Teaching laboratories, food testers and small brewers mix water-like samples on crowded benches and carry their equipment from place to place. They need a compact magnetic stirrer without heating: the user sets a glass vessel on top, drops in a coated stir bar and sets the speed. On, off and speed must be worked by one gloved hand. The sample must touch only the vessel and the bar.

Spills run down the outside, and the stirrer is wiped with water or 70 % ethanol. It is never immersed. It may run unattended, so a stuck drive must not overheat.

The maker is a laboratory and small-appliance firm. It has turning, milling, press, sheet-metal, moulding, painting, printing and electronics departments, and regular suppliers of castings, rubber, glass, springs, motors and fasteners.

| Need | Target or limit |
|---|---|
| Volume | 30,000 a year |
| Vessel and contents | up to 3.6 kg |
| Vessels | beakers 50 to 105 mm across; a 3 L flask, whose floor may be wider than the stirrer |
| Stir bars | 25 to 40 mm long, 6 to 8 mm across |
| Slowest setting | 400 rpm or less |
| Fastest setting | at least 2,500 rpm, 30 mm bar in water |
| Overall size | 175 × 175 mm, 50 mm high |
| Mass without adapter | 350 g |
| Supply | 12 V adapter, 0.5 A; barrel plug 5.5 × 2.1 mm, 9.5 mm long |
| Running life | 1,000 hours |
| Surroundings | 5 to 40 °C, splashes |
| Works cost without adapter | 14 euros |

## Design

## What the liquid and the vessel ask

The torque comes from the bar's drag, n²D⁵ρ/2π times a power number. With a deliberately high power number of 1, a 30 mm bar at 2,500 rpm (41.7 rev/s) needs 41.7² × 0.03⁵ × 1000 / 2π = 6.7 N mm. I design the drive for 8 N mm at 3,000 rpm, which is 0.008 × 314 = 2.5 W at the shaft.

The vessel weighs 3.6 × 9.81 = 35 N. I use 40 N.

## Getting a turning field through the top

| Choice | Taken | Alternative, and why it loses |
|---|---|---|
| Field | two magnets turned by a motor | fixed coils: no wear, but several wound cores and a phase driver strain the 14 euros |
| Drive | motor directly under the vessel | motor at the side with a belt: adds pulleys and bearings, while the direct stack already fits in 50 mm |
| Motor | brushed | brushless: longer life, but dearer with its driver |
| Motor support | hung from the top | standing on the base: the magnet gap would then depend on both housing halves, and wires would tie them together |
| Housing | moulded ABS | cast aluminium: 2.6 times the weight at equal walls, and a conducting top brakes the magnets by eddy currents |

Polypropylene would resist acetone, which ABS does not. It is less stiff, though, and self-adhesive parts hold poorly on it. The brief asks only for water and ethanol.

## Spending 45 mm of height

From the top down:

- pad 0.5, deck 2.2, air 2.0, magnets 3.0 and steel yoke 1.2 mm
- 5.1 mm for bracket, screw heads and running clearance
- motor 24 mm plus its 1.2 mm end boss, then 1.1 mm of air
- floor 2.2 and feet 2.5 mm

The magnets therefore lie 4.7 mm below the vessel. Because the motor hangs from the deck, it sinks with it under load and the 2 mm gap changes little. The limit on sag is the 1.1 mm under the motor.

## The rotor

The magnets are 15 × 3 mm on 27 mm centres, one north up and one south up. They span 42 mm, so even a 40 mm bar ends above them. Through 2 mm of glass I estimate a coupling of 7 N mm on a 30 mm bar and 11 N mm on a 40 mm one, still to be tested.

Each magnet weighs 4 g. At 3,250 rpm, the highest free speed I expect, it pulls outward with 0.004 × 340² × 0.0135 = 6.2 N, so it sits in a walled pocket and does not rely on glue alone. The yoke closes the flux underneath, 4.1 mm above the steel bracket.

The moulded carrier has a 2.0 mm blind bore, pressed on a 2.2 mm knurl. The bore's floor lands on the shaft's end, which sets the magnets' height without a gauge.

## Holding speed without a sensor

The motor runs at 5,000 rpm free on 12 V and stalls at 35 N mm and 1.6 A. At 8 N mm it still reaches 5,000 × (1 − 8/35) = 3,860 rpm, so there is voltage to spare.

The low end is harder. The motor loses 5,000/35 = 143 rpm for each N mm, so at a 300 rpm setting a bar that drags with 2.1 N mm would stop it. A speed sensor would cure this at extra cost. Instead the board measures motor current and adds 7 V per amp, against a winding of 12/1.6 = 7.5 ohm.

The board also limits the current to 0.45 A. A jammed motor then turns only 0.45² × 7.5 = 1.5 W into heat.

## A top that carries the vessel and sheds spills

The pad is 117 × 111 mm and takes a 105 mm beaker centred on the motor. It lies flush in a recess, so wider flasks also stand flat.

Eight radial ribs, 1.2 mm thick and 6 mm deep, stiffen the deck. The diagonal ones run to four bosses that stand on the base's screw wells, so much of the load goes straight down to the base's floor. The feet stand 16 to 23 mm from the wells. A ring of 26 mm inner radius reaches from the deck to the bracket. It seats the bracket and shuts loose wires out of the rotor.

The shell is one piece down to a seam 6.8 mm above the bench, so spills run off without a gasket. Knob and socket are not sealed. The 36 slots in the floor drain what enters there and air the motor.

## One control and two sloping walls

A potentiometer with a built-in switch gives on, off and speed in one 300° turn. The front wall leans 34°, which turns the knob up toward the hand. The knob's highest point is at 39 mm, 6 mm under an overhanging flask.

The holes in both sloping walls are level, so that straight side pins can form them. They are oversize to pass the tilted bush and socket neck.

## Pieces, materials and processes

| Piece | Material | Process | What it asks of the shape |
|---|---|---|---|
| Shell | ABS | injection moulding, two side pins | walls about 1.9 to 2.3 mm, thin ribs, gate under the rim |
| Base | ABS | injection moulding, straight pull | drafted wells and lip |
| Knob | ABS | injection moulding | hollow skirt, grip ribs that draw off |
| Carrier | ABS | injection moulding | symmetry; bore and pockets on one core |
| Yoke, bracket | galvanised steel DX51D | blanked in compound dies, tumbled | flat, holes clear of edges |
| Pad | PET film | die cut, screen-printed | one thickness, round corners |
| Board | FR4 | etched, placed, soldered | all parts but the potentiometer on one side |

At 30,000 a year the moulds and dies are well used.

Bought: motor, potentiometer, socket, two magnets, four rubber feet, wire, connectors, board components, two lock washers and eight screws.

## Order of assembly

1. Fit the socket in the shell and tighten its nut.
2. Solder the potentiometer to the board, pass it through the front wall from inside and tighten its nut.
3. Bond yoke and magnets to the carrier and check the poles.
4. Screw the motor to the bracket and solder its leads. This comes before the carrier, which covers the screws.
5. Press on the carrier until its bore bottoms on the shaft.
6. Screw the bracket to the deck, solder the supply wires and plug in both pairs.
7. Fit the base with four screws, then the feet, pad and knob.

The base carries no wires, so it comes off freely for repair.

## Check against the brief

| Target | Verdict |
|---|---|
| 30,000 a year | not shown: moulds and dies suit it, but cycle and assembly times must be worked out |
| Sample touches only vessel and bar | met: the stirrer ends at the pad, 45 mm up, under the vessel |
| 3.6 kg on top | to be tested; sag must stay well under 1.1 mm |
| Vessels | beakers met: the pad takes 105 mm; wide flasks clear the knob by 6 mm, but their room over the tilted supply plug is to be tested |
| Bars 25 to 40 mm | to be tested |
| 400 rpm or less | to be tested; about 320 rpm expected unloaded |
| 2,500 rpm, 30 mm bar | to be tested; the motor has the speed, but coupling is only just above the 6.7 N mm worked |
| 175 × 175 × 50 mm | met: 150 × 157 × 45 mm, knob included |
| 350 g | met: 295 g |
| 12 V, 0.5 A, given plug | socket fits; input current to be tested (the motor's is limited to 0.45 A) |
| One gloved hand | to be tested; the switch needs 30 N mm, about 3 N at the knob's ribs; for reach under a wide flask, see below |
| Stuck drive | 1.5 W in the motor; temperature to be tested |
| 1,000 hours | to be tested; brushes are the risk |
| 5 to 40 °C, splashes, wiping | wiping with ethanol not met, see below; the rest to be tested |
| 14 euros | not costed, which must be done before release; served by the brushed motor (if the ethanol test lets it stay), no speed sensor, one control and flat steel blanks |

One weak spot I do not accept: knob and socket let some liquid in, and 70 % ethanol gives off vapour at room temperature that the motor's brushes or the switch can light. Before release both openings must be sealed, and motor and switch made spark-free unless a test at 40 °C, with the running stirrer wiped dripping wet with ethanol, shows that no vapour that can burn reaches them through the floor slots. The model doesn't have these changes yet: it still has both openings unsealed, the brushed motor and a switch that can spark.

Reach to the knob also stays open: a wide flask hides it from above and leaves a gloved finger only 6 mm over it. A gloved hand must try it under the widest flask before release; if it can't switch and set the speed there, the knob must move lower on the wall, and the board, whose lower edge is only about 1 mm above the base's ribs, must be reshaped to make room.

Weak spots I accept:

- A 40 mm bar drags (40/30)⁵ = 4.2 times as much as a 30 mm one at the same power number, so it may not reach top speed in water.
- A warm winding lowers speed and starting torque.
- Acetone attacks the housing.

design.py (build123d, millimetres) builds the pieces and their assembly, and ends with product, the parts list, where each made piece names the folder of its shop programs. Its other words: bodies: what moves as one, the first standing still; joins: how the copies of a body hold; joints: a tree, each at 0 in the pose drawn; after: joints that move first; holds_by: the pair that keeps a setting, or hand, or load; order: each copy with the way it comes from, and how far; show: about six seconds of the product at work; along: threaded on before the wire is fixed; carries: the load of its use; yearly: how many are made in a year; spec: the ratings, loads, sizes and flows of such a product; harnesses: wires and cables with their ends, holds and runs, cut to length.

FILE: design.py
"""Compact magnetic stirrer: 3 L, 300 to 3,000 rpm, 12 V. The socket is at the back (-y), the knob at the front (+y)."""
from math import cos, radians, sqrt, tan

from build123d import *


# Case: a bowed trapezoid in plan, widest toward the front
HEIGHT, SEAM, BOTTOM = 45, 6.8, 2.5
KNEE = SEAM + 1.2  # the sloping walls end in an upright band
TOP_W, TOP_L, WIDEST_Y = 123, 117, 23
BOW, BACK_R, FRONT_R, EDGE_R = 380, 24, 28, 1.2
SLOPE, FRONT_SLOPE, DRAFT = 20, 34, 1
RIM, PAD_T, PAD_PLAY, PLAY = 3, 0.5, 0.3, 0.2
WALL, DECK_T, FLOOR, ROOT_R = 2.3, 2.2, 2.2, 0.5
DECK = HEIGHT - PAD_T - DECK_T  # the deck's underside
BASE_BAND, BASE_TUCK = 2, 0.8
LEDGE, LIP_T, LIP_H = WALL + PLAY, 1, 1.5
RIB_T, RIB_H, RING_R, BASE_RIB_H, NOTCH_X, NOTCH_W = 1.2, 6, 26, 2.5, 35, 3
BOSS_PITCH, BOSS_D, BOSS_Z, PILOT_D, SCREW_HOLE = 80, 6, 30, 2.3, 3.4
WELL_D, WELL_WALL = 7, 1.5
VENT_L, VENT_W, VENT_PITCH, VENTS, VENT_ROWS = 12, 2, 6, 9, (-54, -28, 28, 60)
FOOT_D, FOOT_H = 12, 3
FEET = [(x, y) for x in (-52, 52) for y in (-50, 60)]

# The pad's print: a target on the motor's axis and an arc in each corner
MARK_W, MARK_GAP, MARK_RINGS, MARK_ARM, MARK_DOTS = 1.2, 0.5, (4.2, 2.2), 6, 3
MARK_ARCS = [(37, 45), (47, 39), (51, 26)], [(46, -34), (42, -41.5), (34, -45)]

# Drive: it hangs from the deck
MOTOR_D, MOTOR_L, MOTOR_Z, MOTOR_BOSS, MOTOR_PITCH = 35, 24, 31, 6.2, 17
MOTOR_TAGS, MOTOR_TAG_Y, MOTOR_TAG_Z = 6, MOTOR_D / 2 + 3, 2.5 - MOTOR_L
SHAFT_D, SHAFT_L, KNURL_D, KNURL_L, KNURL_TEETH, LOCK_T = 2, 8, 2.2, 4, 12, 0.4
BRACKET_T, BRACKET_W, BRACKET_L, BRACKET_CORNER = 1, 56, 76, 20
CENTRE_HOLE, MOTOR_HOLE = MOTOR_BOSS + 0.1, 2.8
POST_PITCH, POST_Z = 64, MOTOR_Z + BRACKET_T
MAGNET_D, MAGNET_H, MAGNET_PITCH, AIR_GAP = 15, 3, 27, 2  # through 2 of glass, about 7 N mm on a bar of 30 and 11 on one of 40
CARRIER_D, CARRIER_T, CUP_WALL, HUB_D, HUB_DROP = 47, 1.6, 1.4, 5.5, 3.8
CARRIER_Z = DECK - AIR_GAP - MAGNET_H
YOKE_T, YOKE_HOLE = 1.2, HUB_D + 0.1

# Knob and socket
KNOB_X, KNOB_Z, KNOB_GAP = -21, 26, 2.5
KNOB_D, KNOB_TOP_D, KNOB_H, KNOB_BAND, KNOB_DOME = 23, 14.5, 10, 0.8, 0.7
GRIPS, GRIP_L, GRIP_D, GRIP_R, GRIP_Z, GRIP_LEAN, GRIP_START = 12, 7.8, 1.6, 9.1, 4.5, 20, 4
KNOB_WALL, KNOB_HUB_D, KNOB_TRAVEL = 1.8, 8.2, 300
SOCKET_Z, COLLAR_D, COLLAR_H, FLANGE_D, FLANGE_H, LINER_DROP = 27.5, 10.4, 3.8, 9.2, 0.7, 3
MOUTH_Z = COLLAR_H + FLANGE_H
MOUTH_D, BORE_D, PIN_D, PLUG_DEPTH = 6.3, 5.7, 2, 9.5  # takes a barrel plug 5.5 x 2.1
LEAF_W, LEAF_T, LEAF_END_R, LEAF_CREST_R = 1.6, 0.2, 2.8, 2.55  # the plug passes the leaf's tip and presses its crest back 0.2
NECK_D, NECK_FLATS, NECK_L, TAG_L, TAG_PITCH = 8, 7.2, 9, 4, 4  # M8 x 0.75
BUSH_HOLE, NECK_HOLE = 7.6, 8.5
FRONT_PANEL, BACK_PANEL = (round(WALL * cos(radians(a)), 1) for a in (FRONT_SLOPE, SLOPE))

# Potentiometer and speed board
POT_W, POT_DEPTH, STANDOFF, BUSH_D, BUSH_L, CHEEK = 9.5, 10, 0.8, 7, 5, 5.5
SPINDLE_D, SPINDLE_L, SPLINES, SPLINE_L = 6, 13, 18, 6  # 6 mm shaft with 18 teeth
NUT_AF, NUT_H, WASHER_T = 10, 2, 0.5  # thin panel nuts M7 x 0.75 and M8 x 0.75
BOARD_L, BOARD_W, BOARD_T, BOARD_R = 54, 24, 1.6, 2
REST_PITCH, REST_T, REST_REACH, REST_Z, REST_PLAY = 30, 1.4, 16, 17, 0.1
TRACK_PINS, SWITCH_PINS, PIN_HOLE = [(x, -7.5) for x in (2.5, 0, -2.5)], [(x, 4) for x in (2.5, -2.5)], 1.1
LUGS, LUG_HOLE = [(x, 0) for x in (-4.8, 4.8)], 2

UP, DOWN = (Align.CENTER, Align.CENTER, Align.MIN), (Align.CENTER, Align.CENTER, Align.MAX)


def flare(z, slope):
    """How far a wall stands outside the top edge at height z."""
    return (HEIGHT - max(z, KNEE)) * tan(radians(slope))


def plan(z, inset=0):
    """The case's outline at height z: four bows and four corner radii."""
    side = TOP_W / 2 + flare(z, SLOPE) - BOW
    front, back = (TOP_L / 2 + flare(z, slope) - BOW for slope in (FRONT_SLOPE, SLOPE))
    with BuildSketch(Plane.XY.offset(z)) as outline:
        Rectangle(BOW, BOW)
        for centre in (side, WIDEST_Y), (-side, WIDEST_Y), (0, front), (0, -back):
            with Locations(Pos(*centre) * Rot(Z=45)):
                Circle(BOW - inset, mode=Mode.INTERSECT)
        fillet(outline.vertices().group_by(Axis.Y)[0], BACK_R - inset)
        fillet(outline.vertices().group_by(Axis.Y)[-1], FRONT_R - inset)
    return outline.sketch


def level(part, z):
    """A part's edges at height z."""
    return part.edges().filter_by_position(Axis.Z, z - 0.01, z + 0.01)


def on_wall(x, z, slope, way):
    """A plane on the front (way 1) or back (way -1) wall: z points out, y up the slope."""
    reach = sqrt(BOW**2 - x**2)
    y = TOP_L / 2 + flare(z, slope) - BOW + reach
    return Plane((x, way * y, z), x_dir=(-way, x / reach, 0), z_dir=(x / reach, way, tan(radians(slope))))


FRONT, BACK = on_wall(KNOB_X, KNOB_Z, FRONT_SLOPE, 1), on_wall(0, SOCKET_Z, SLOPE, -1)
POT = FRONT.offset(-FRONT_PANEL)
BOARD = Plane(POT.offset(-POT_DEPTH).location * Rot(Y=180))
# Level holes, drawn by side pins, that pass the tilted bush and neck; two flats key the socket
WALL_HOLES = [Plane(wall.offset(-panel / 2).origin, (1, 0, 0), (0, way, 0)).offset(-2 * WALL) * section for wall, panel, way, section in (
    (FRONT, FRONT_PANEL, 1, Circle(BUSH_HOLE / 2)), (BACK, BACK_PANEL, -1, Circle(NECK_HOLE / 2) & Rectangle(NECK_FLATS + PLAY, 2 * NECK_D)))]


def make_shell():
    deck = Plane.XY.offset(DECK)
    with BuildPart() as rests:  # back the board against the push of its plugs
        with BuildSketch(Plane((POT.origin.X, POT.origin.Y, DECK), POT.x_dir, (0, 0, -1))):
            with GridLocations(REST_PITCH, 0, 2, 1):
                Rectangle(REST_T, 2 * REST_REACH)
        extrude(amount=DECK - REST_Z, taper=DRAFT / 2)
        split(bisect_by=POT.offset(REST_PLAY - POT_DEPTH))
    with BuildPart() as ribs:  # stiffen the deck; the ring and the bracket shut the rotor in
        with BuildSketch(deck):
            with PolarLocations(0, 4, angular_range=180):
                Rectangle(2 * TOP_W, RIB_T)
        extrude(amount=-RIB_H)
        draft(ribs.faces().filter_by(Plane.XY, reverse=True), -deck, DRAFT)
        with Locations(deck):
            Cone(RING_R + RIB_T - 0.1, RING_R + RIB_T, DECK - POST_Z, align=DOWN)
            Cone(RING_R + 0.1, RING_R, DECK - POST_Z, align=DOWN, mode=Mode.SUBTRACT)
        with BuildSketch(Plane(POT.origin, POT.x_dir, (0, 0, -1)).offset(-CHEEK)):  # two cheeks keep the potentiometer from turning
            with GridLocations(POT_W + RIB_T + PLAY, 0, 2, 1):
                Rectangle(RIB_T, CHEEK)
        extrude(amount=1.6 * CHEEK, taper=DRAFT / 2)
        add(rests.part)
        loft([plan(KNEE, WALL / 2), plan(HEIGHT, WALL / 2)], mode=Mode.INTERSECT)
        with BuildSketch(Plane.XZ), Locations((NOTCH_X, DECK - RIB_H)):  # holds the supply wires
            SlotOverall(2 * NOTCH_W, NOTCH_W, rotation=90)
        extrude(amount=RIB_T, both=True, mode=Mode.SUBTRACT)
    with BuildPart() as shell:
        loft([plan(SEAM, -0.05), plan(KNEE), plan(HEIGHT)], ruled=True)
        fillet(level(shell, HEIGHT) + level(shell, KNEE), EDGE_R)
        extrude(plan(HEIGHT, RIM - PAD_PLAY), -PAD_T, mode=Mode.SUBTRACT)
        loft([plan(SEAM, WALL - 0.05), plan(KNEE, WALL), plan(DECK, WALL)], ruled=True, mode=Mode.SUBTRACT)
        add(ribs.part)
        bosses = (BOSS_Z, GridLocations(BOSS_PITCH, BOSS_PITCH, 2, 2)), (POST_Z, GridLocations(0, POST_PITCH, 1, 2))  # for base and bracket
        for z, places in bosses:
            with Locations((0, 0, z)), Locations(*places):
                Cone(BOSS_D / 2, BOSS_D / 2 + 0.2, DECK - z, align=UP)
        fillet(level(shell, DECK), ROOT_R)
        for z, places in bosses:
            with Locations((0, 0, z)), Locations(*places):
                Cone(PILOT_D / 2 + 0.05, PILOT_D / 2 - 0.07, DECK - z, align=UP, mode=Mode.SUBTRACT)
        for hole in WALL_HOLES:
            extrude(hole, 4 * WALL, mode=Mode.SUBTRACT)
    return shell.part


def make_base():
    floor = BOTTOM + FLOOR
    spread = (BOSS_Z - floor) * tan(radians(DRAFT))
    with BuildPart() as ribs:
        with BuildSketch(Plane.XY.offset(floor)):
            with GridLocations(0, BOSS_PITCH / 2, 1, 3):
                Rectangle(2 * TOP_W, RIB_T)
            with GridLocations(BOSS_PITCH, 0, 2, 1):
                Rectangle(RIB_T, 2 * TOP_L)
            Rectangle(MOTOR_D + 4, MOTOR_D, mode=Mode.SUBTRACT)
        extrude(amount=BASE_RIB_H)
        draft(ribs.faces().filter_by(Plane.XY, reverse=True), Plane.XY.offset(floor), DRAFT)
        extrude(plan(floor, LEDGE + LIP_T / 2), BASE_RIB_H, mode=Mode.INTERSECT)
    with BuildPart() as base:
        loft([plan(BOTTOM, BASE_TUCK), plan(SEAM - BASE_BAND, 0.1), plan(SEAM)], ruled=True)
        loft([plan(SEAM, LEDGE), plan(SEAM + LIP_H, LEDGE)])  # locating lip
        loft([plan(floor, LEDGE + LIP_T + 0.3), plan(SEAM + LIP_H, LEDGE + LIP_T)], mode=Mode.SUBTRACT)
        add(ribs.part)
        with GridLocations(BOSS_PITCH, BOSS_PITCH, 2, 2):  # screw wells, which also prop the deck
            with Locations((0, 0, floor)):
                Cone(WELL_D / 2 + WELL_WALL + spread, WELL_D / 2 + WELL_WALL, BOSS_Z - floor, align=UP)
                Cylinder(SCREW_HOLE / 2, BOSS_Z, align=UP, mode=Mode.SUBTRACT)
            with Locations((0, 0, BOTTOM)):
                Cone(WELL_D / 2 + spread, WELL_D / 2, BOSS_Z - floor, align=UP, mode=Mode.SUBTRACT)
        fillet(level(base, floor), ROOT_R)
        with BuildSketch(Plane.XY.offset(floor)):  # slots air the motor and drain what gets in at knob or socket
            with Locations(*[(0, y) for y in VENT_ROWS]), GridLocations(VENT_PITCH, 0, VENTS, 1):
                SlotOverall(VENT_L, VENT_W, rotation=90)
        extrude(amount=-FLOOR, taper=3 * DRAFT, mode=Mode.SUBTRACT)
        with Locations(*FEET):  # recesses for the feet
            Cylinder(FOOT_D / 2 + PLAY, FOOT_H, align=UP, mode=Mode.SUBTRACT)
    return base.part


def make_pad():  # adhesive-backed film, screen-printed with a centring target over the motor's axis
    with BuildPart() as pad:
        extrude(Pos(Z=-HEIGHT) * plan(HEIGHT, RIM), PAD_T)
    return pad.part


def make_knob():
    seat = SPINDLE_L - FRONT_PANEL - KNOB_GAP
    with BuildPart() as grip:
        with BuildSketch():
            SlotOverall(GRIP_L, GRIP_D)
            split(bisect_by=Plane.XZ)
        revolve(axis=Axis.X)
    with BuildPart() as knob:
        with BuildSketch(Plane.XZ) as section:
            with BuildLine():
                skirt = Polyline((0, KNOB_H + KNOB_DOME), (0, seat), (KNOB_TOP_D / 2 - KNOB_WALL / 2, seat), (KNOB_D / 2 - KNOB_WALL, 0),
                                 (KNOB_D / 2, 0), (KNOB_D / 2, KNOB_BAND), (KNOB_TOP_D / 2, KNOB_H))
                TangentArc(skirt @ 0, skirt @ 1, tangent=(1, 0))
            make_face()
            fillet(section.vertices().sort_by(Axis.Y)[-2], 1)
        revolve(axis=Axis.Z)
        with PolarLocations(GRIP_R, GRIPS, start_angle=GRIP_START), Locations(Pos(Z=GRIP_Z) * Rot(Y=90 - GRIP_LEAN)):  # ribs that fade into the skirt
            add(grip.part)
        with BuildSketch(Plane.XY.offset(KNOB_H - 0.1)):  # index line, at "off"
            with PolarLocations(KNOB_TOP_D / 4 + 0.5, 1, start_angle=90 + KNOB_TRAVEL / 2):
                SlotOverall(KNOB_TOP_D / 4, 1)
        extrude(amount=1, mode=Mode.SUBTRACT)
        with Locations((0, 0, seat)):  # splined hub
            Cone(KNOB_HUB_D / 2, KNOB_HUB_D / 2 + 0.1, SPLINE_L, align=DOWN)
        fillet(level(knob, seat), ROOT_R)
        with BuildSketch(Plane.XY.offset(seat - SPLINE_L)):
            Circle(SPINDLE_D / 2)
            with PolarLocations(SPINDLE_D / 2, SPLINES, start_angle=180 / SPLINES):
                Rectangle(0.4, 0.3, mode=Mode.SUBTRACT)
        extrude(amount=SPLINE_L, taper=DRAFT / 2, mode=Mode.SUBTRACT)  # closes to 0.1 under the split shaft
    return knob.part


def make_carrier():
    pocket = (MAGNET_D + PLAY) / 2
    with BuildPart() as carrier:
        Cylinder(CARRIER_D / 2, CARRIER_T, align=UP)
        with BuildSketch(Plane.XY.offset(CARRIER_T)):
            Circle(HUB_D / 2)
            with PolarLocations(MAGNET_PITCH / 2, 2):
                Circle(pocket + CUP_WALL)
        extrude(amount=MAGNET_H - CARRIER_T, taper=DRAFT)
        fillet(level(carrier, CARRIER_T).sort_by(SortBy.LENGTH)[:-1], ROOT_R)
        Cone(HUB_D / 2 - 0.05, HUB_D / 2, HUB_DROP, align=DOWN)
        with PolarLocations(MAGNET_PITCH / 2, 2):
            Cone(pocket + 0.05, pocket, MAGNET_H, align=UP, mode=Mode.SUBTRACT)
        with Locations((0, 0, MOTOR_Z + SHAFT_L - CARRIER_Z)):  # 0.2 under the knurl; its floor lands on the shaft's end and sets the air gap
            Cylinder(SHAFT_D / 2, SHAFT_L, align=DOWN, mode=Mode.SUBTRACT)
        chamfer(level(carrier, -HUB_DROP).sort_by(SortBy.LENGTH)[0], 0.3)
    return carrier.part


def make_yoke():  # closes the flux under the magnets and keeps it off bracket and motor
    with BuildPart() as yoke:
        Cylinder(CARRIER_D / 2, YOKE_T, align=UP)
        Hole(YOKE_HOLE / 2)
    return yoke.part


def make_bracket():  # carries the motor, spreads its heat and covers the rotor
    with BuildPart() as bracket:
        with BuildSketch():
            RectangleRounded(BRACKET_W, BRACKET_L, BRACKET_CORNER)
        extrude(amount=BRACKET_T)
        Hole(CENTRE_HOLE / 2)
        with GridLocations(MOTOR_PITCH, 0, 2, 1):
            Hole(MOTOR_HOLE / 2)
        with GridLocations(0, POST_PITCH, 1, 2):
            Hole(SCREW_HOLE / 2)
    return bracket.part


def make_board():
    with BuildPart() as board:
        with BuildSketch():
            RectangleRounded(BOARD_L, BOARD_W, BOARD_R)
            for places, d in (TRACK_PINS + SWITCH_PINS, PIN_HOLE), (LUGS, LUG_HOLE):
                with Locations(*places):
                    Circle(d / 2, mode=Mode.SUBTRACT)
        extrude(amount=BOARD_T)
    return board.part


def make_motor():
    with BuildPart() as motor:
        Cylinder(MOTOR_D / 2, MOTOR_L, align=DOWN)
        fillet(motor.edges().sort_by(Axis.Z)[-1], 0.9)
        Cylinder(MOTOR_BOSS / 2, 1.5, align=UP)
        Cylinder(SHAFT_D / 2 + 0.02, 12, mode=Mode.SUBTRACT)
        with GridLocations(MOTOR_PITCH, 0, 2, 1):
            Hole(1.25, 4)
        with Locations((0, 0, -MOTOR_L)):
            Cylinder(MOTOR_BOSS / 2, 1.2, align=DOWN)
        with Locations((0, MOTOR_TAG_Y / 2, MOTOR_TAG_Z)), GridLocations(MOTOR_TAGS, 0, 2, 1):  # solder tags at the end cap's side
            Box(2, MOTOR_TAG_Y, 0.4)
    return motor.part


def make_motor_shaft():
    with BuildPart() as shaft:
        with Locations((0, 0, SHAFT_L)):
            Cylinder(SHAFT_D / 2, SHAFT_L + 5.9, align=DOWN)
            chamfer(shaft.edges().sort_by(Axis.Z)[-1], 0.2)
        with BuildSketch(Plane.XY.offset(SHAFT_L - 1)):  # straight knurl behind a plain lead-in
            with PolarLocations(0, KNURL_TEETH // 4, angular_range=90):
                RegularPolygon(KNURL_D / 2, 4)
        extrude(amount=-KNURL_L)
    return shaft.part


def make_magnet():
    with BuildPart() as magnet:
        Cylinder(MAGNET_D / 2, MAGNET_H, align=UP)
        chamfer(magnet.edges().filter_by(GeomType.CIRCLE), 0.2)
    return magnet.part


def make_potentiometer():
    with BuildPart() as pot:
        Box(POT_W, 10.6, POT_DEPTH - STANDOFF, align=DOWN)
        Cylinder(BUSH_D / 2, BUSH_L, align=UP)
        Cylinder(SPINDLE_D / 2 + 0.04, 2 * BUSH_L, mode=Mode.SUBTRACT)
        with Locations((0, -6.5, -5)):  # the track's wafer
            Box(POT_W - 1, 3, 1.6)
        with Locations((0, 0, -POT_DEPTH)), Locations(*LUGS):  # the lugs' shoulders hold the case off the board's pads
            Box(0.8, 2.8, 2 * STANDOFF, align=UP)
        with Locations((0, 0, -5)):
            for places, size in (TRACK_PINS + SWITCH_PINS, (0.9, 0.4)), (LUGS, (0.8, 1.7)):
                with Locations(*places):
                    Box(*size, POT_DEPTH - 2, align=DOWN)
    return pot.part


def make_potentiometer_shaft():
    with BuildPart() as shaft:
        with Locations((0, 0, SPINDLE_L)):
            Cylinder(SPINDLE_D / 2, SPINDLE_L + BUSH_L - 0.1, align=DOWN)
            chamfer(shaft.edges().sort_by(Axis.Z)[-1], 0.5)
            Box(1, SPINDLE_D, SPLINE_L, align=DOWN, mode=Mode.SUBTRACT)  # the split lets the knob spring on
            with PolarLocations(SPINDLE_D / 2, SPLINES, start_angle=180 / SPLINES):
                Box(0.5, 0.4, SPLINE_L, align=DOWN, mode=Mode.SUBTRACT)
    return shaft.part


def make_nut(d):  # nut and washer drawn as one
    with BuildPart() as nut:
        Cylinder(NUT_AF / 2 + 0.8, WASHER_T, align=UP)
        with BuildSketch(Plane.XY.offset(WASHER_T)):
            RegularPolygon(NUT_AF / 2, 6, major_radius=False)
        extrude(amount=NUT_H)
        Hole(d / 2)
    return nut.part


def make_socket():
    with BuildPart() as socket:
        with Locations((0, 0, MOUTH_Z)):
            Cylinder(FLANGE_D / 2, FLANGE_H, align=DOWN)
            Cylinder(NECK_D / 2, MOUTH_Z + NECK_L, align=DOWN)
            Hole(MOUTH_D / 2)
        chamfer(socket.edges().group_by(Axis.Z)[-1], 0.3)
        with GridLocations(NECK_FLATS + NECK_D, 0, 2, 1):  # two flats on the thread
            Box(NECK_D, NECK_D, NECK_L, align=DOWN, mode=Mode.SUBTRACT)
        with Locations((0, 0, MOUTH_Z - PLUG_DEPTH)):
            Cylinder(PIN_D / 2, PLUG_DEPTH - 2, align=UP)
            fillet(socket.edges(Select.LAST).sort_by(Axis.Z)[-1], 0.8)
        with BuildSketch(Plane.YZ):  # the bowed leaf that presses on the plug's sleeve
            with BuildLine():
                bow = (LEAF_END_R, PLUG_DEPTH), (LEAF_CREST_R, (PLUG_DEPTH + LINER_DROP) / 2), (LEAF_END_R, LINER_DROP)
                face, back = (ThreePointArc(*[(-r - t, MOUTH_Z - depth) for r, depth in bow], mode=Mode.PRIVATE) for t in (0, LEAF_T))
                add([face, back])
                Line(face @ 0, back @ 0)
                Line(face @ 1, back @ 1)
            make_face()
        extrude(amount=LEAF_W / 2, both=True)
        with Locations((0, 0, -NECK_L)), GridLocations(TAG_PITCH, 0, 2, 1):  # solder tags of pin and leaf
            Box(0.4, 2.2, TAG_L, align=DOWN)
    return socket.part


def make_socket_insulator():
    with BuildPart() as insulator:
        with Locations((0, 0, MOUTH_Z - LINER_DROP)):
            Cylinder(MOUTH_D / 2, MOUTH_Z - LINER_DROP + NECK_L, align=DOWN)
            Hole(BORE_D / 2, PLUG_DEPTH - LINER_DROP)
            with Locations((0, -BORE_D / 2)):  # the slot into which the leaf gives way
                Box(LEAF_W + 2 * PLAY, 1, PLUG_DEPTH - LINER_DROP, align=DOWN, mode=Mode.SUBTRACT)
    return insulator.part


def make_socket_collar():
    with BuildPart() as collar:
        Cylinder(COLLAR_D / 2, COLLAR_H, align=UP)
        fillet(collar.edges().sort_by(Axis.Z)[-1], 0.3)
        Hole(NECK_D / 2)
    return collar.part


def make_lock_washer():  # drawn flat, without its teeth
    with BuildPart() as washer:
        Cylinder(5.5 / 2, LOCK_T, align=UP)
        Hole(2.7 / 2)
    return washer.part


def make_screw(d, length, head_d, head_h, point):  # pan head with a cross recess
    with BuildPart() as screw:
        with BuildSketch(Plane.XZ) as section:
            Polygon((0, -length), (d / 2 - point / 2, -length), (d / 2, point - length), (d / 2, 0), (head_d / 2, 0), (head_d / 2, head_h), (0, head_h), align=None)
            fillet(section.vertices().group_by(Axis.Y)[-1].sort_by(Axis.X)[-1], head_h / 2)
        revolve(axis=Axis.Z)
        with Locations((0, 0, head_h)), PolarLocations(0, 2, angular_range=180):
            Box(d, 0.6, head_h, mode=Mode.SUBTRACT)
    return screw.part


def make_foot():
    with BuildPart() as foot:
        Cone(FOOT_D / 2 - 1, FOOT_D / 2, FOOT_H, align=DOWN)
    return foot.part


if __name__ == "__main__":
    bracket_screw, case_screw = (make_screw(2.9, length, 5.5, 2.4, 2.3) for length in (9.5, 13))
    motor_screw, washer, magnet, foot = make_screw(2.5, 4, 5, 2.1, 0.3), make_lock_washer(), make_magnet(), make_foot()
    assembly = Compound(children=[
        make_base(),  # Base-1
        make_shell(),  # Shell-1
        Pos(Z=HEIGHT - PAD_T) * make_pad(),  # Pad-1
        Pos(Z=MOTOR_Z) * make_bracket(),  # Bracket-1
        Pos(Z=MOTOR_Z) * make_motor(),  # Motor-1
        Pos(Z=MOTOR_Z) * make_motor_shaft(),  # Motor shaft-1
        Pos(Z=CARRIER_Z) * make_carrier(),  # Carrier-1
        Pos(Z=CARRIER_Z - YOKE_T) * make_yoke(),  # Yoke-1
        *[Pos(Z=CARRIER_Z) * place * magnet for place in PolarLocations(MAGNET_PITCH / 2, 2)],  # Magnet
        *[Pos(Z=MOTOR_Z + BRACKET_T) * place * washer for place in GridLocations(MOTOR_PITCH, 0, 2, 1)],  # Lock washer
        *[Pos(Z=MOTOR_Z + BRACKET_T + LOCK_T) * place * motor_screw for place in GridLocations(MOTOR_PITCH, 0, 2, 1)],  # Motor screw
        *[Pos(Z=MOTOR_Z) * place * Rot(X=180) * bracket_screw for place in GridLocations(0, POST_PITCH, 1, 2)],  # Bracket screw
        POT.location * make_potentiometer(),  # Potentiometer-1
        POT.location * make_potentiometer_shaft(),  # Potentiometer shaft-1
        FRONT.location * make_nut(BUSH_D),  # Potentiometer nut-1
        FRONT.offset(KNOB_GAP).location * make_knob(),  # Knob-1
        BOARD.location * make_board(),  # Board-1
        BACK.location * make_socket(),  # Socket-1
        BACK.location * make_socket_insulator(),  # Socket insulator-1
        BACK.location * make_socket_collar(),  # Socket collar-1
        BACK.offset(-BACK_PANEL).location * Rot(X=180) * make_nut(NECK_D),  # Socket nut-1
        *[Pos(Z=BOSS_Z - FLOOR) * place * Rot(X=180) * case_screw for place in GridLocations(BOSS_PITCH, BOSS_PITCH, 2, 2)],  # Case screw
        *[Pos(x, y, FOOT_H) * foot for x, y in FEET],  # Foot
    ])

MOTOR = "brushed DC motor 35 x 24, 12 V, 5000 rpm free, rated 8 N mm at 0.4 A, stall 35 N mm at 1.6 A, knurled shaft 2"
POTENTIOMETER = "PCB potentiometer 9 mm with switch 1 A, 10k linear, 12 N mm, M7 bush, splined shaft 13"
SOCKET = "DC barrel socket, panel 5.5 x 2.1, M8 with flats, 24 V 1 A, plug force 10 N"

TURN = {"joint": "speed", "grip": "Knob-1", "at": FRONT.from_local_coords((GRIP_R + GRIP_D / 2, 0, KNOB_GAP + GRIP_Z)), "hold": "Base-1",
        "by": ["Potentiometer-1", "grease"], "source": "usual for a switched carbon potentiometer"}
PLUG = {"mate": "barrel plug 5.5 x 2.1", "at": BACK.offset(MOUTH_Z).origin, "hold": "Shell-1", "by": ["Socket-1"], "source": "usual for a barrel socket"}
VESSEL = {"mate": "beaker 1000 ml, full, with a stir bar 8 x 30", "at": [0, 0, HEIGHT], "hold": "Base-1", "by": ["weight", "pull on the stir bar"], "source": "worked"}


def thread(male, d, pitch, z0, z1, x=0):
    return {"male": male, "d": d, "pitch": pitch, "from": [x, 0, z0], "to": [x, 0, z1]}


product = {
    "name": "Compact magnetic stirrer, 3 L",
    "yearly": 30000,
    "pieces": {
        "Shell": {"folder": "shell", "material": "ABS", "finish": "#ece8e3 plastic"},
        "Base": {"folder": "base", "material": "ABS", "finish": "#4f9fe0 plastic"},
        "Pad": {"folder": "pad", "material": "PET", "finish": "#3f4146 matt plastic"},
        "Knob": {"folder": "knob", "material": "ABS", "finish": "#ece8e3 plastic"},
        "Carrier": {"folder": "carrier", "material": "ABS", "finish": "black plastic"},
        "Yoke": {"folder": "yoke", "material": "galvanised steel DX51D", "finish": "zinc steel"},
        "Bracket": {"folder": "bracket", "material": "galvanised steel DX51D", "finish": "zinc steel"},
        "Board": {"folder": "board", "material": "FR4", "finish": "green plastic"},
        "Motor": {"bought": MOTOR, "material": "steel", "finish": "zinc steel", "grams": 75,
                  "threads": [thread(False, 2.5, 0.45, 0, -4, side * MOTOR_PITCH / 2) for side in (-1, 1)]},
        "Motor shaft": {"bought": MOTOR, "material": "steel", "finish": "steel", "grams": 0.3},
        "Magnet": {"bought": "MAGNET 15x3", "finish": "nickel"},  # NdFeB N35, magnetised along its axis
        "Potentiometer": {"bought": POTENTIOMETER, "material": "zinc steel", "finish": "zinc steel", "grams": 4, "threads": [thread(True, BUSH_D, 0.75, 0.5, BUSH_L)]},
        "Potentiometer shaft": {"bought": POTENTIOMETER, "material": "aluminium", "finish": "aluminium", "grams": 1.1},
        "Potentiometer nut": {"bought": POTENTIOMETER, "material": "nickel brass", "finish": "nickel", "grams": 0.8,
                              "threads": [thread(False, BUSH_D, 0.75, 0, WASHER_T + NUT_H)]},
        "Socket": {"bought": SOCKET, "material": "brass, nickel-plated", "finish": "nickel", "grams": 2.5, "threads": [thread(True, NECK_D, 0.75, -NECK_L, 0)]},
        "Socket insulator": {"bought": SOCKET, "material": "pa6, glass-filled", "finish": "black plastic", "grams": 0.2},
        "Socket collar": {"bought": SOCKET, "material": "pa6, glass-filled", "finish": "black plastic", "grams": 0.2},
        "Socket nut": {"bought": SOCKET, "material": "brass, nickel-plated", "finish": "nickel", "grams": 0.7,
                       "threads": [thread(False, NECK_D, 0.75, 0, WASHER_T + NUT_H)]},
        "Motor screw": {"bought": "ISO7045 M2.5x4", "finish": "stainless steel"},
        "Lock washer": {"bought": "serrated lock washer M2.5, DIN 6798 A, 2.7 x 5.5 x 0.4", "material": "stainless steel", "finish": "stainless steel", "grams": 0.05},
        "Bracket screw": {"bought": "TAPPING 2.9x9.5"},
        "Case screw": {"bought": "TAPPING 2.9x13"},
        "Foot": {"bought": "FOOT 12x3"},
    },
    "bodies": {"case": ["Base-1", "Shell-1"], "rotor": ["Motor shaft-1", "Carrier-1", "Yoke-1", "Magnet-1", "Magnet-2"], "knob": ["Potentiometer shaft-1", "Knob-1"]},
    "joins": [["Pad-1", "Shell-1", "glue"], ["Carrier-1", "Motor shaft-1", "press"], ["Knob-1", "Potentiometer shaft-1", "press"],
              ["Yoke-1", "Carrier-1", "glue"], ["Magnet-1", "Carrier-1", "glue"], ["Magnet-2", "Carrier-1", "glue"],  # one north up, one south up
              ["Potentiometer-1", "Board-1", "solder"], *[[f"Foot-{n}", "Base-1", "glue"] for n in range(1, 5)]],  # pad and feet are self-adhesive
    "joints": [
        {"name": "speed", "type": "hinge", "on": "case", "moves": "knob", "at": FRONT.origin, "axis": -FRONT.z_dir, "range": [0, KNOB_TRAVEL],
         "holds_by": ["Potentiometer shaft-1", "Potentiometer-1"]},  # 0 is off; click, friction and both stops are inside the potentiometer
        {"name": "stir", "type": "hinge", "on": "case", "moves": "rotor", "at": [0, 0, MOTOR_Z], "axis": [0, 0, 1]},
    ],
    "order": [
        {"put": ["Shell-1"]},
        {"put": ["Socket-1", "Socket insulator-1", "Socket collar-1"], "from": BACK.z_dir, "travel": 25},
        {"put": ["Socket nut-1"], "path": [BACK.z_dir * -15, [0, 0, -30]]},
        {"group": "control", "steps": [{"put": ["Board-1"]}, {"put": ["Potentiometer-1", "Potentiometer shaft-1"], "from": FRONT.z_dir, "travel": 15}]},
        {"put": ["@control"], "path": [FRONT.z_dir * -15, [0, 0, -35]]},
        {"put": ["Potentiometer nut-1"], "from": FRONT.z_dir, "travel": 20},
        {"group": "drive", "steps": [
            {"put": ["Motor-1", "Motor shaft-1"]},
            {"put": ["Bracket-1"], "from": [0, 0, 1], "travel": 30},
            {"put": ["Lock washer-1", "Lock washer-2"], "from": [0, 0, 1], "travel": 15},
            {"put": ["Motor screw-1", "Motor screw-2"], "from": [0, 0, 1], "travel": 15},
            {"group": "magnets", "steps": [
                {"put": ["Carrier-1"]},
                {"put": ["Yoke-1"], "from": [0, 0, -1], "travel": 10},
                {"put": ["Magnet-1", "Magnet-2"], "from": [0, 0, 1], "travel": 10}]},
            {"put": ["@magnets"], "from": [0, 0, 1], "travel": 15}]},
        {"put": ["@drive"], "from": [0, 0, -1], "travel": 45},
        {"put": ["Bracket screw-1", "Bracket screw-2"], "from": [0, 0, -1], "travel": 40},
        {"put": ["Base-1"], "from": [0, 0, -1], "travel": 45},
        {"put": [f"Case screw-{n}" for n in range(1, 5)], "from": [0, 0, -1], "travel": 40},
        {"put": [f"Foot-{n}" for n in range(1, 5)], "from": [0, 0, -1], "travel": 10},
        {"put": ["Pad-1"], "from": [0, 0, 1], "travel": 10},
        {"put": ["Knob-1"], "from": FRONT.z_dir, "travel": 20},
    ],
    "harnesses": [
        {"name": "Supply", "after": "Bracket screw-1",
         "ends": {"socket": {"on": "Socket-1", "by": "solder", "at": BACK.offset(-NECK_L - TAG_L).origin, "out": -BACK.z_dir, "row": [1, 0, 0], "pitch": TAG_PITCH},
                  "board": {"board": "Board-1", "ref": "J1"}},
         "holds": {"notch": {"by": "glue", "on": "Shell-1", "at": [NOTCH_X, 0, DECK - RIB_H + NOTCH_W / 2], "along": [0, 1, 0]}},
         "runs": [{"via": ["socket", 75, [26, -28, 27], "notch", 80, [26, 28, 22], "board"], "cover": "bonded"}],
         "wires": [["VIN", "socket.1", "board.1", "AWG24 red", 0.45], ["GND", "socket.2", "board.2", "AWG24 black", 0.45]]},
        {"name": "Motor leads", "after": "Motor screw-1",
         "ends": {"motor": {"on": "Motor-1", "by": "solder", "at": [0, MOTOR_TAG_Y, MOTOR_Z + MOTOR_TAG_Z], "out": [0, 1, 0], "row": [-1, 0, 0], "pitch": MOTOR_TAGS},
                  "board": {"board": "Board-1", "ref": "J2", "after": "Bracket screw-1"}},
         "runs": [{"via": ["motor", 48, [-12, 36, 12], "board"], "cover": "bonded"}],
         "wires": [["MOTOR", "motor.1", "board.1", "AWG24 red", 0.45], ["SENSE", "motor.2", "board.2", "AWG24 blue", 0.45]]},
    ],
    "spec": {
        "size": [150, 157, HEIGHT], "grams": 295, "volts": 12, "watts": 5, "rpm": 3000, "range_c": [5, 40],
        "wetted": [], "meets": ["water", "ethanol"],  # only the vessel and the stir bar touch the sample
        "mates": [["Socket-1", "barrel plug 5.5 x 2.1"]],
        "loads": [{"on": "Shell-1", "newtons": 40, "way": [0, 0, -1], "at": [0, 0, HEIGHT - PAD_T]}, {"joint": "stir", "newton_metres": 0.008}],
        "acts": [
            {"act": "lift", "grip": "Base-1", "at": [TOP_W / 2 + flare(SEAM, SLOPE), WIDEST_Y, SEAM - 1], "by": ["weight"], "curve": [[0, 0], [1, 2.9], [50, 2.9]], "source": "worked"},
            {"act": "plug in", **PLUG, "curve": [[0, 0], [3, 1], [4.5, 10], [6, 6], [9, 6], [PLUG_DEPTH, 15]]},
            {"act": "place vessel", **VESSEL, "curve": [[0, 13], [29, 14], [30, 0]]},
            {"act": "switch on", **TURN, "from": 0, "to": 30, "curve": [[0, 12], [18, 30], [24, 6], [30, 12]]},
            {"act": "set speed", **TURN, "from": 30, "to": KNOB_TRAVEL, "curve": [[30, 14], [35, 12], [KNOB_TRAVEL, 12]]},
            {"act": "switch off", **TURN, "from": KNOB_TRAVEL, "to": 0, "curve": [[KNOB_TRAVEL, 12], [30, 12], [12, 30], [6, 6], [0, 12]]},
            {"act": "take vessel off", **VESSEL, "curve": [[0, 0], [1, 14], [30, 13]]},
            {"act": "unplug", **PLUG, "curve": [[0, 8], [1, 6], [5, 6], [6.5, 1], [PLUG_DEPTH, 0]]},
        ],
    },
    "carries": [{"on": ["Pad-1"], "newtons": 40}],  # a full 3 L vessel
    "show": [{"move": {"speed": 60}, "seconds": 0.8}, {"move": {"speed": KNOB_TRAVEL, "stir": 720}, "seconds": 2}, {"move": {"stir": 2880}, "seconds": 1.7, "steady": True},
             {"move": {"speed": 0, "stir": 3600}, "seconds": 1.5}],
}
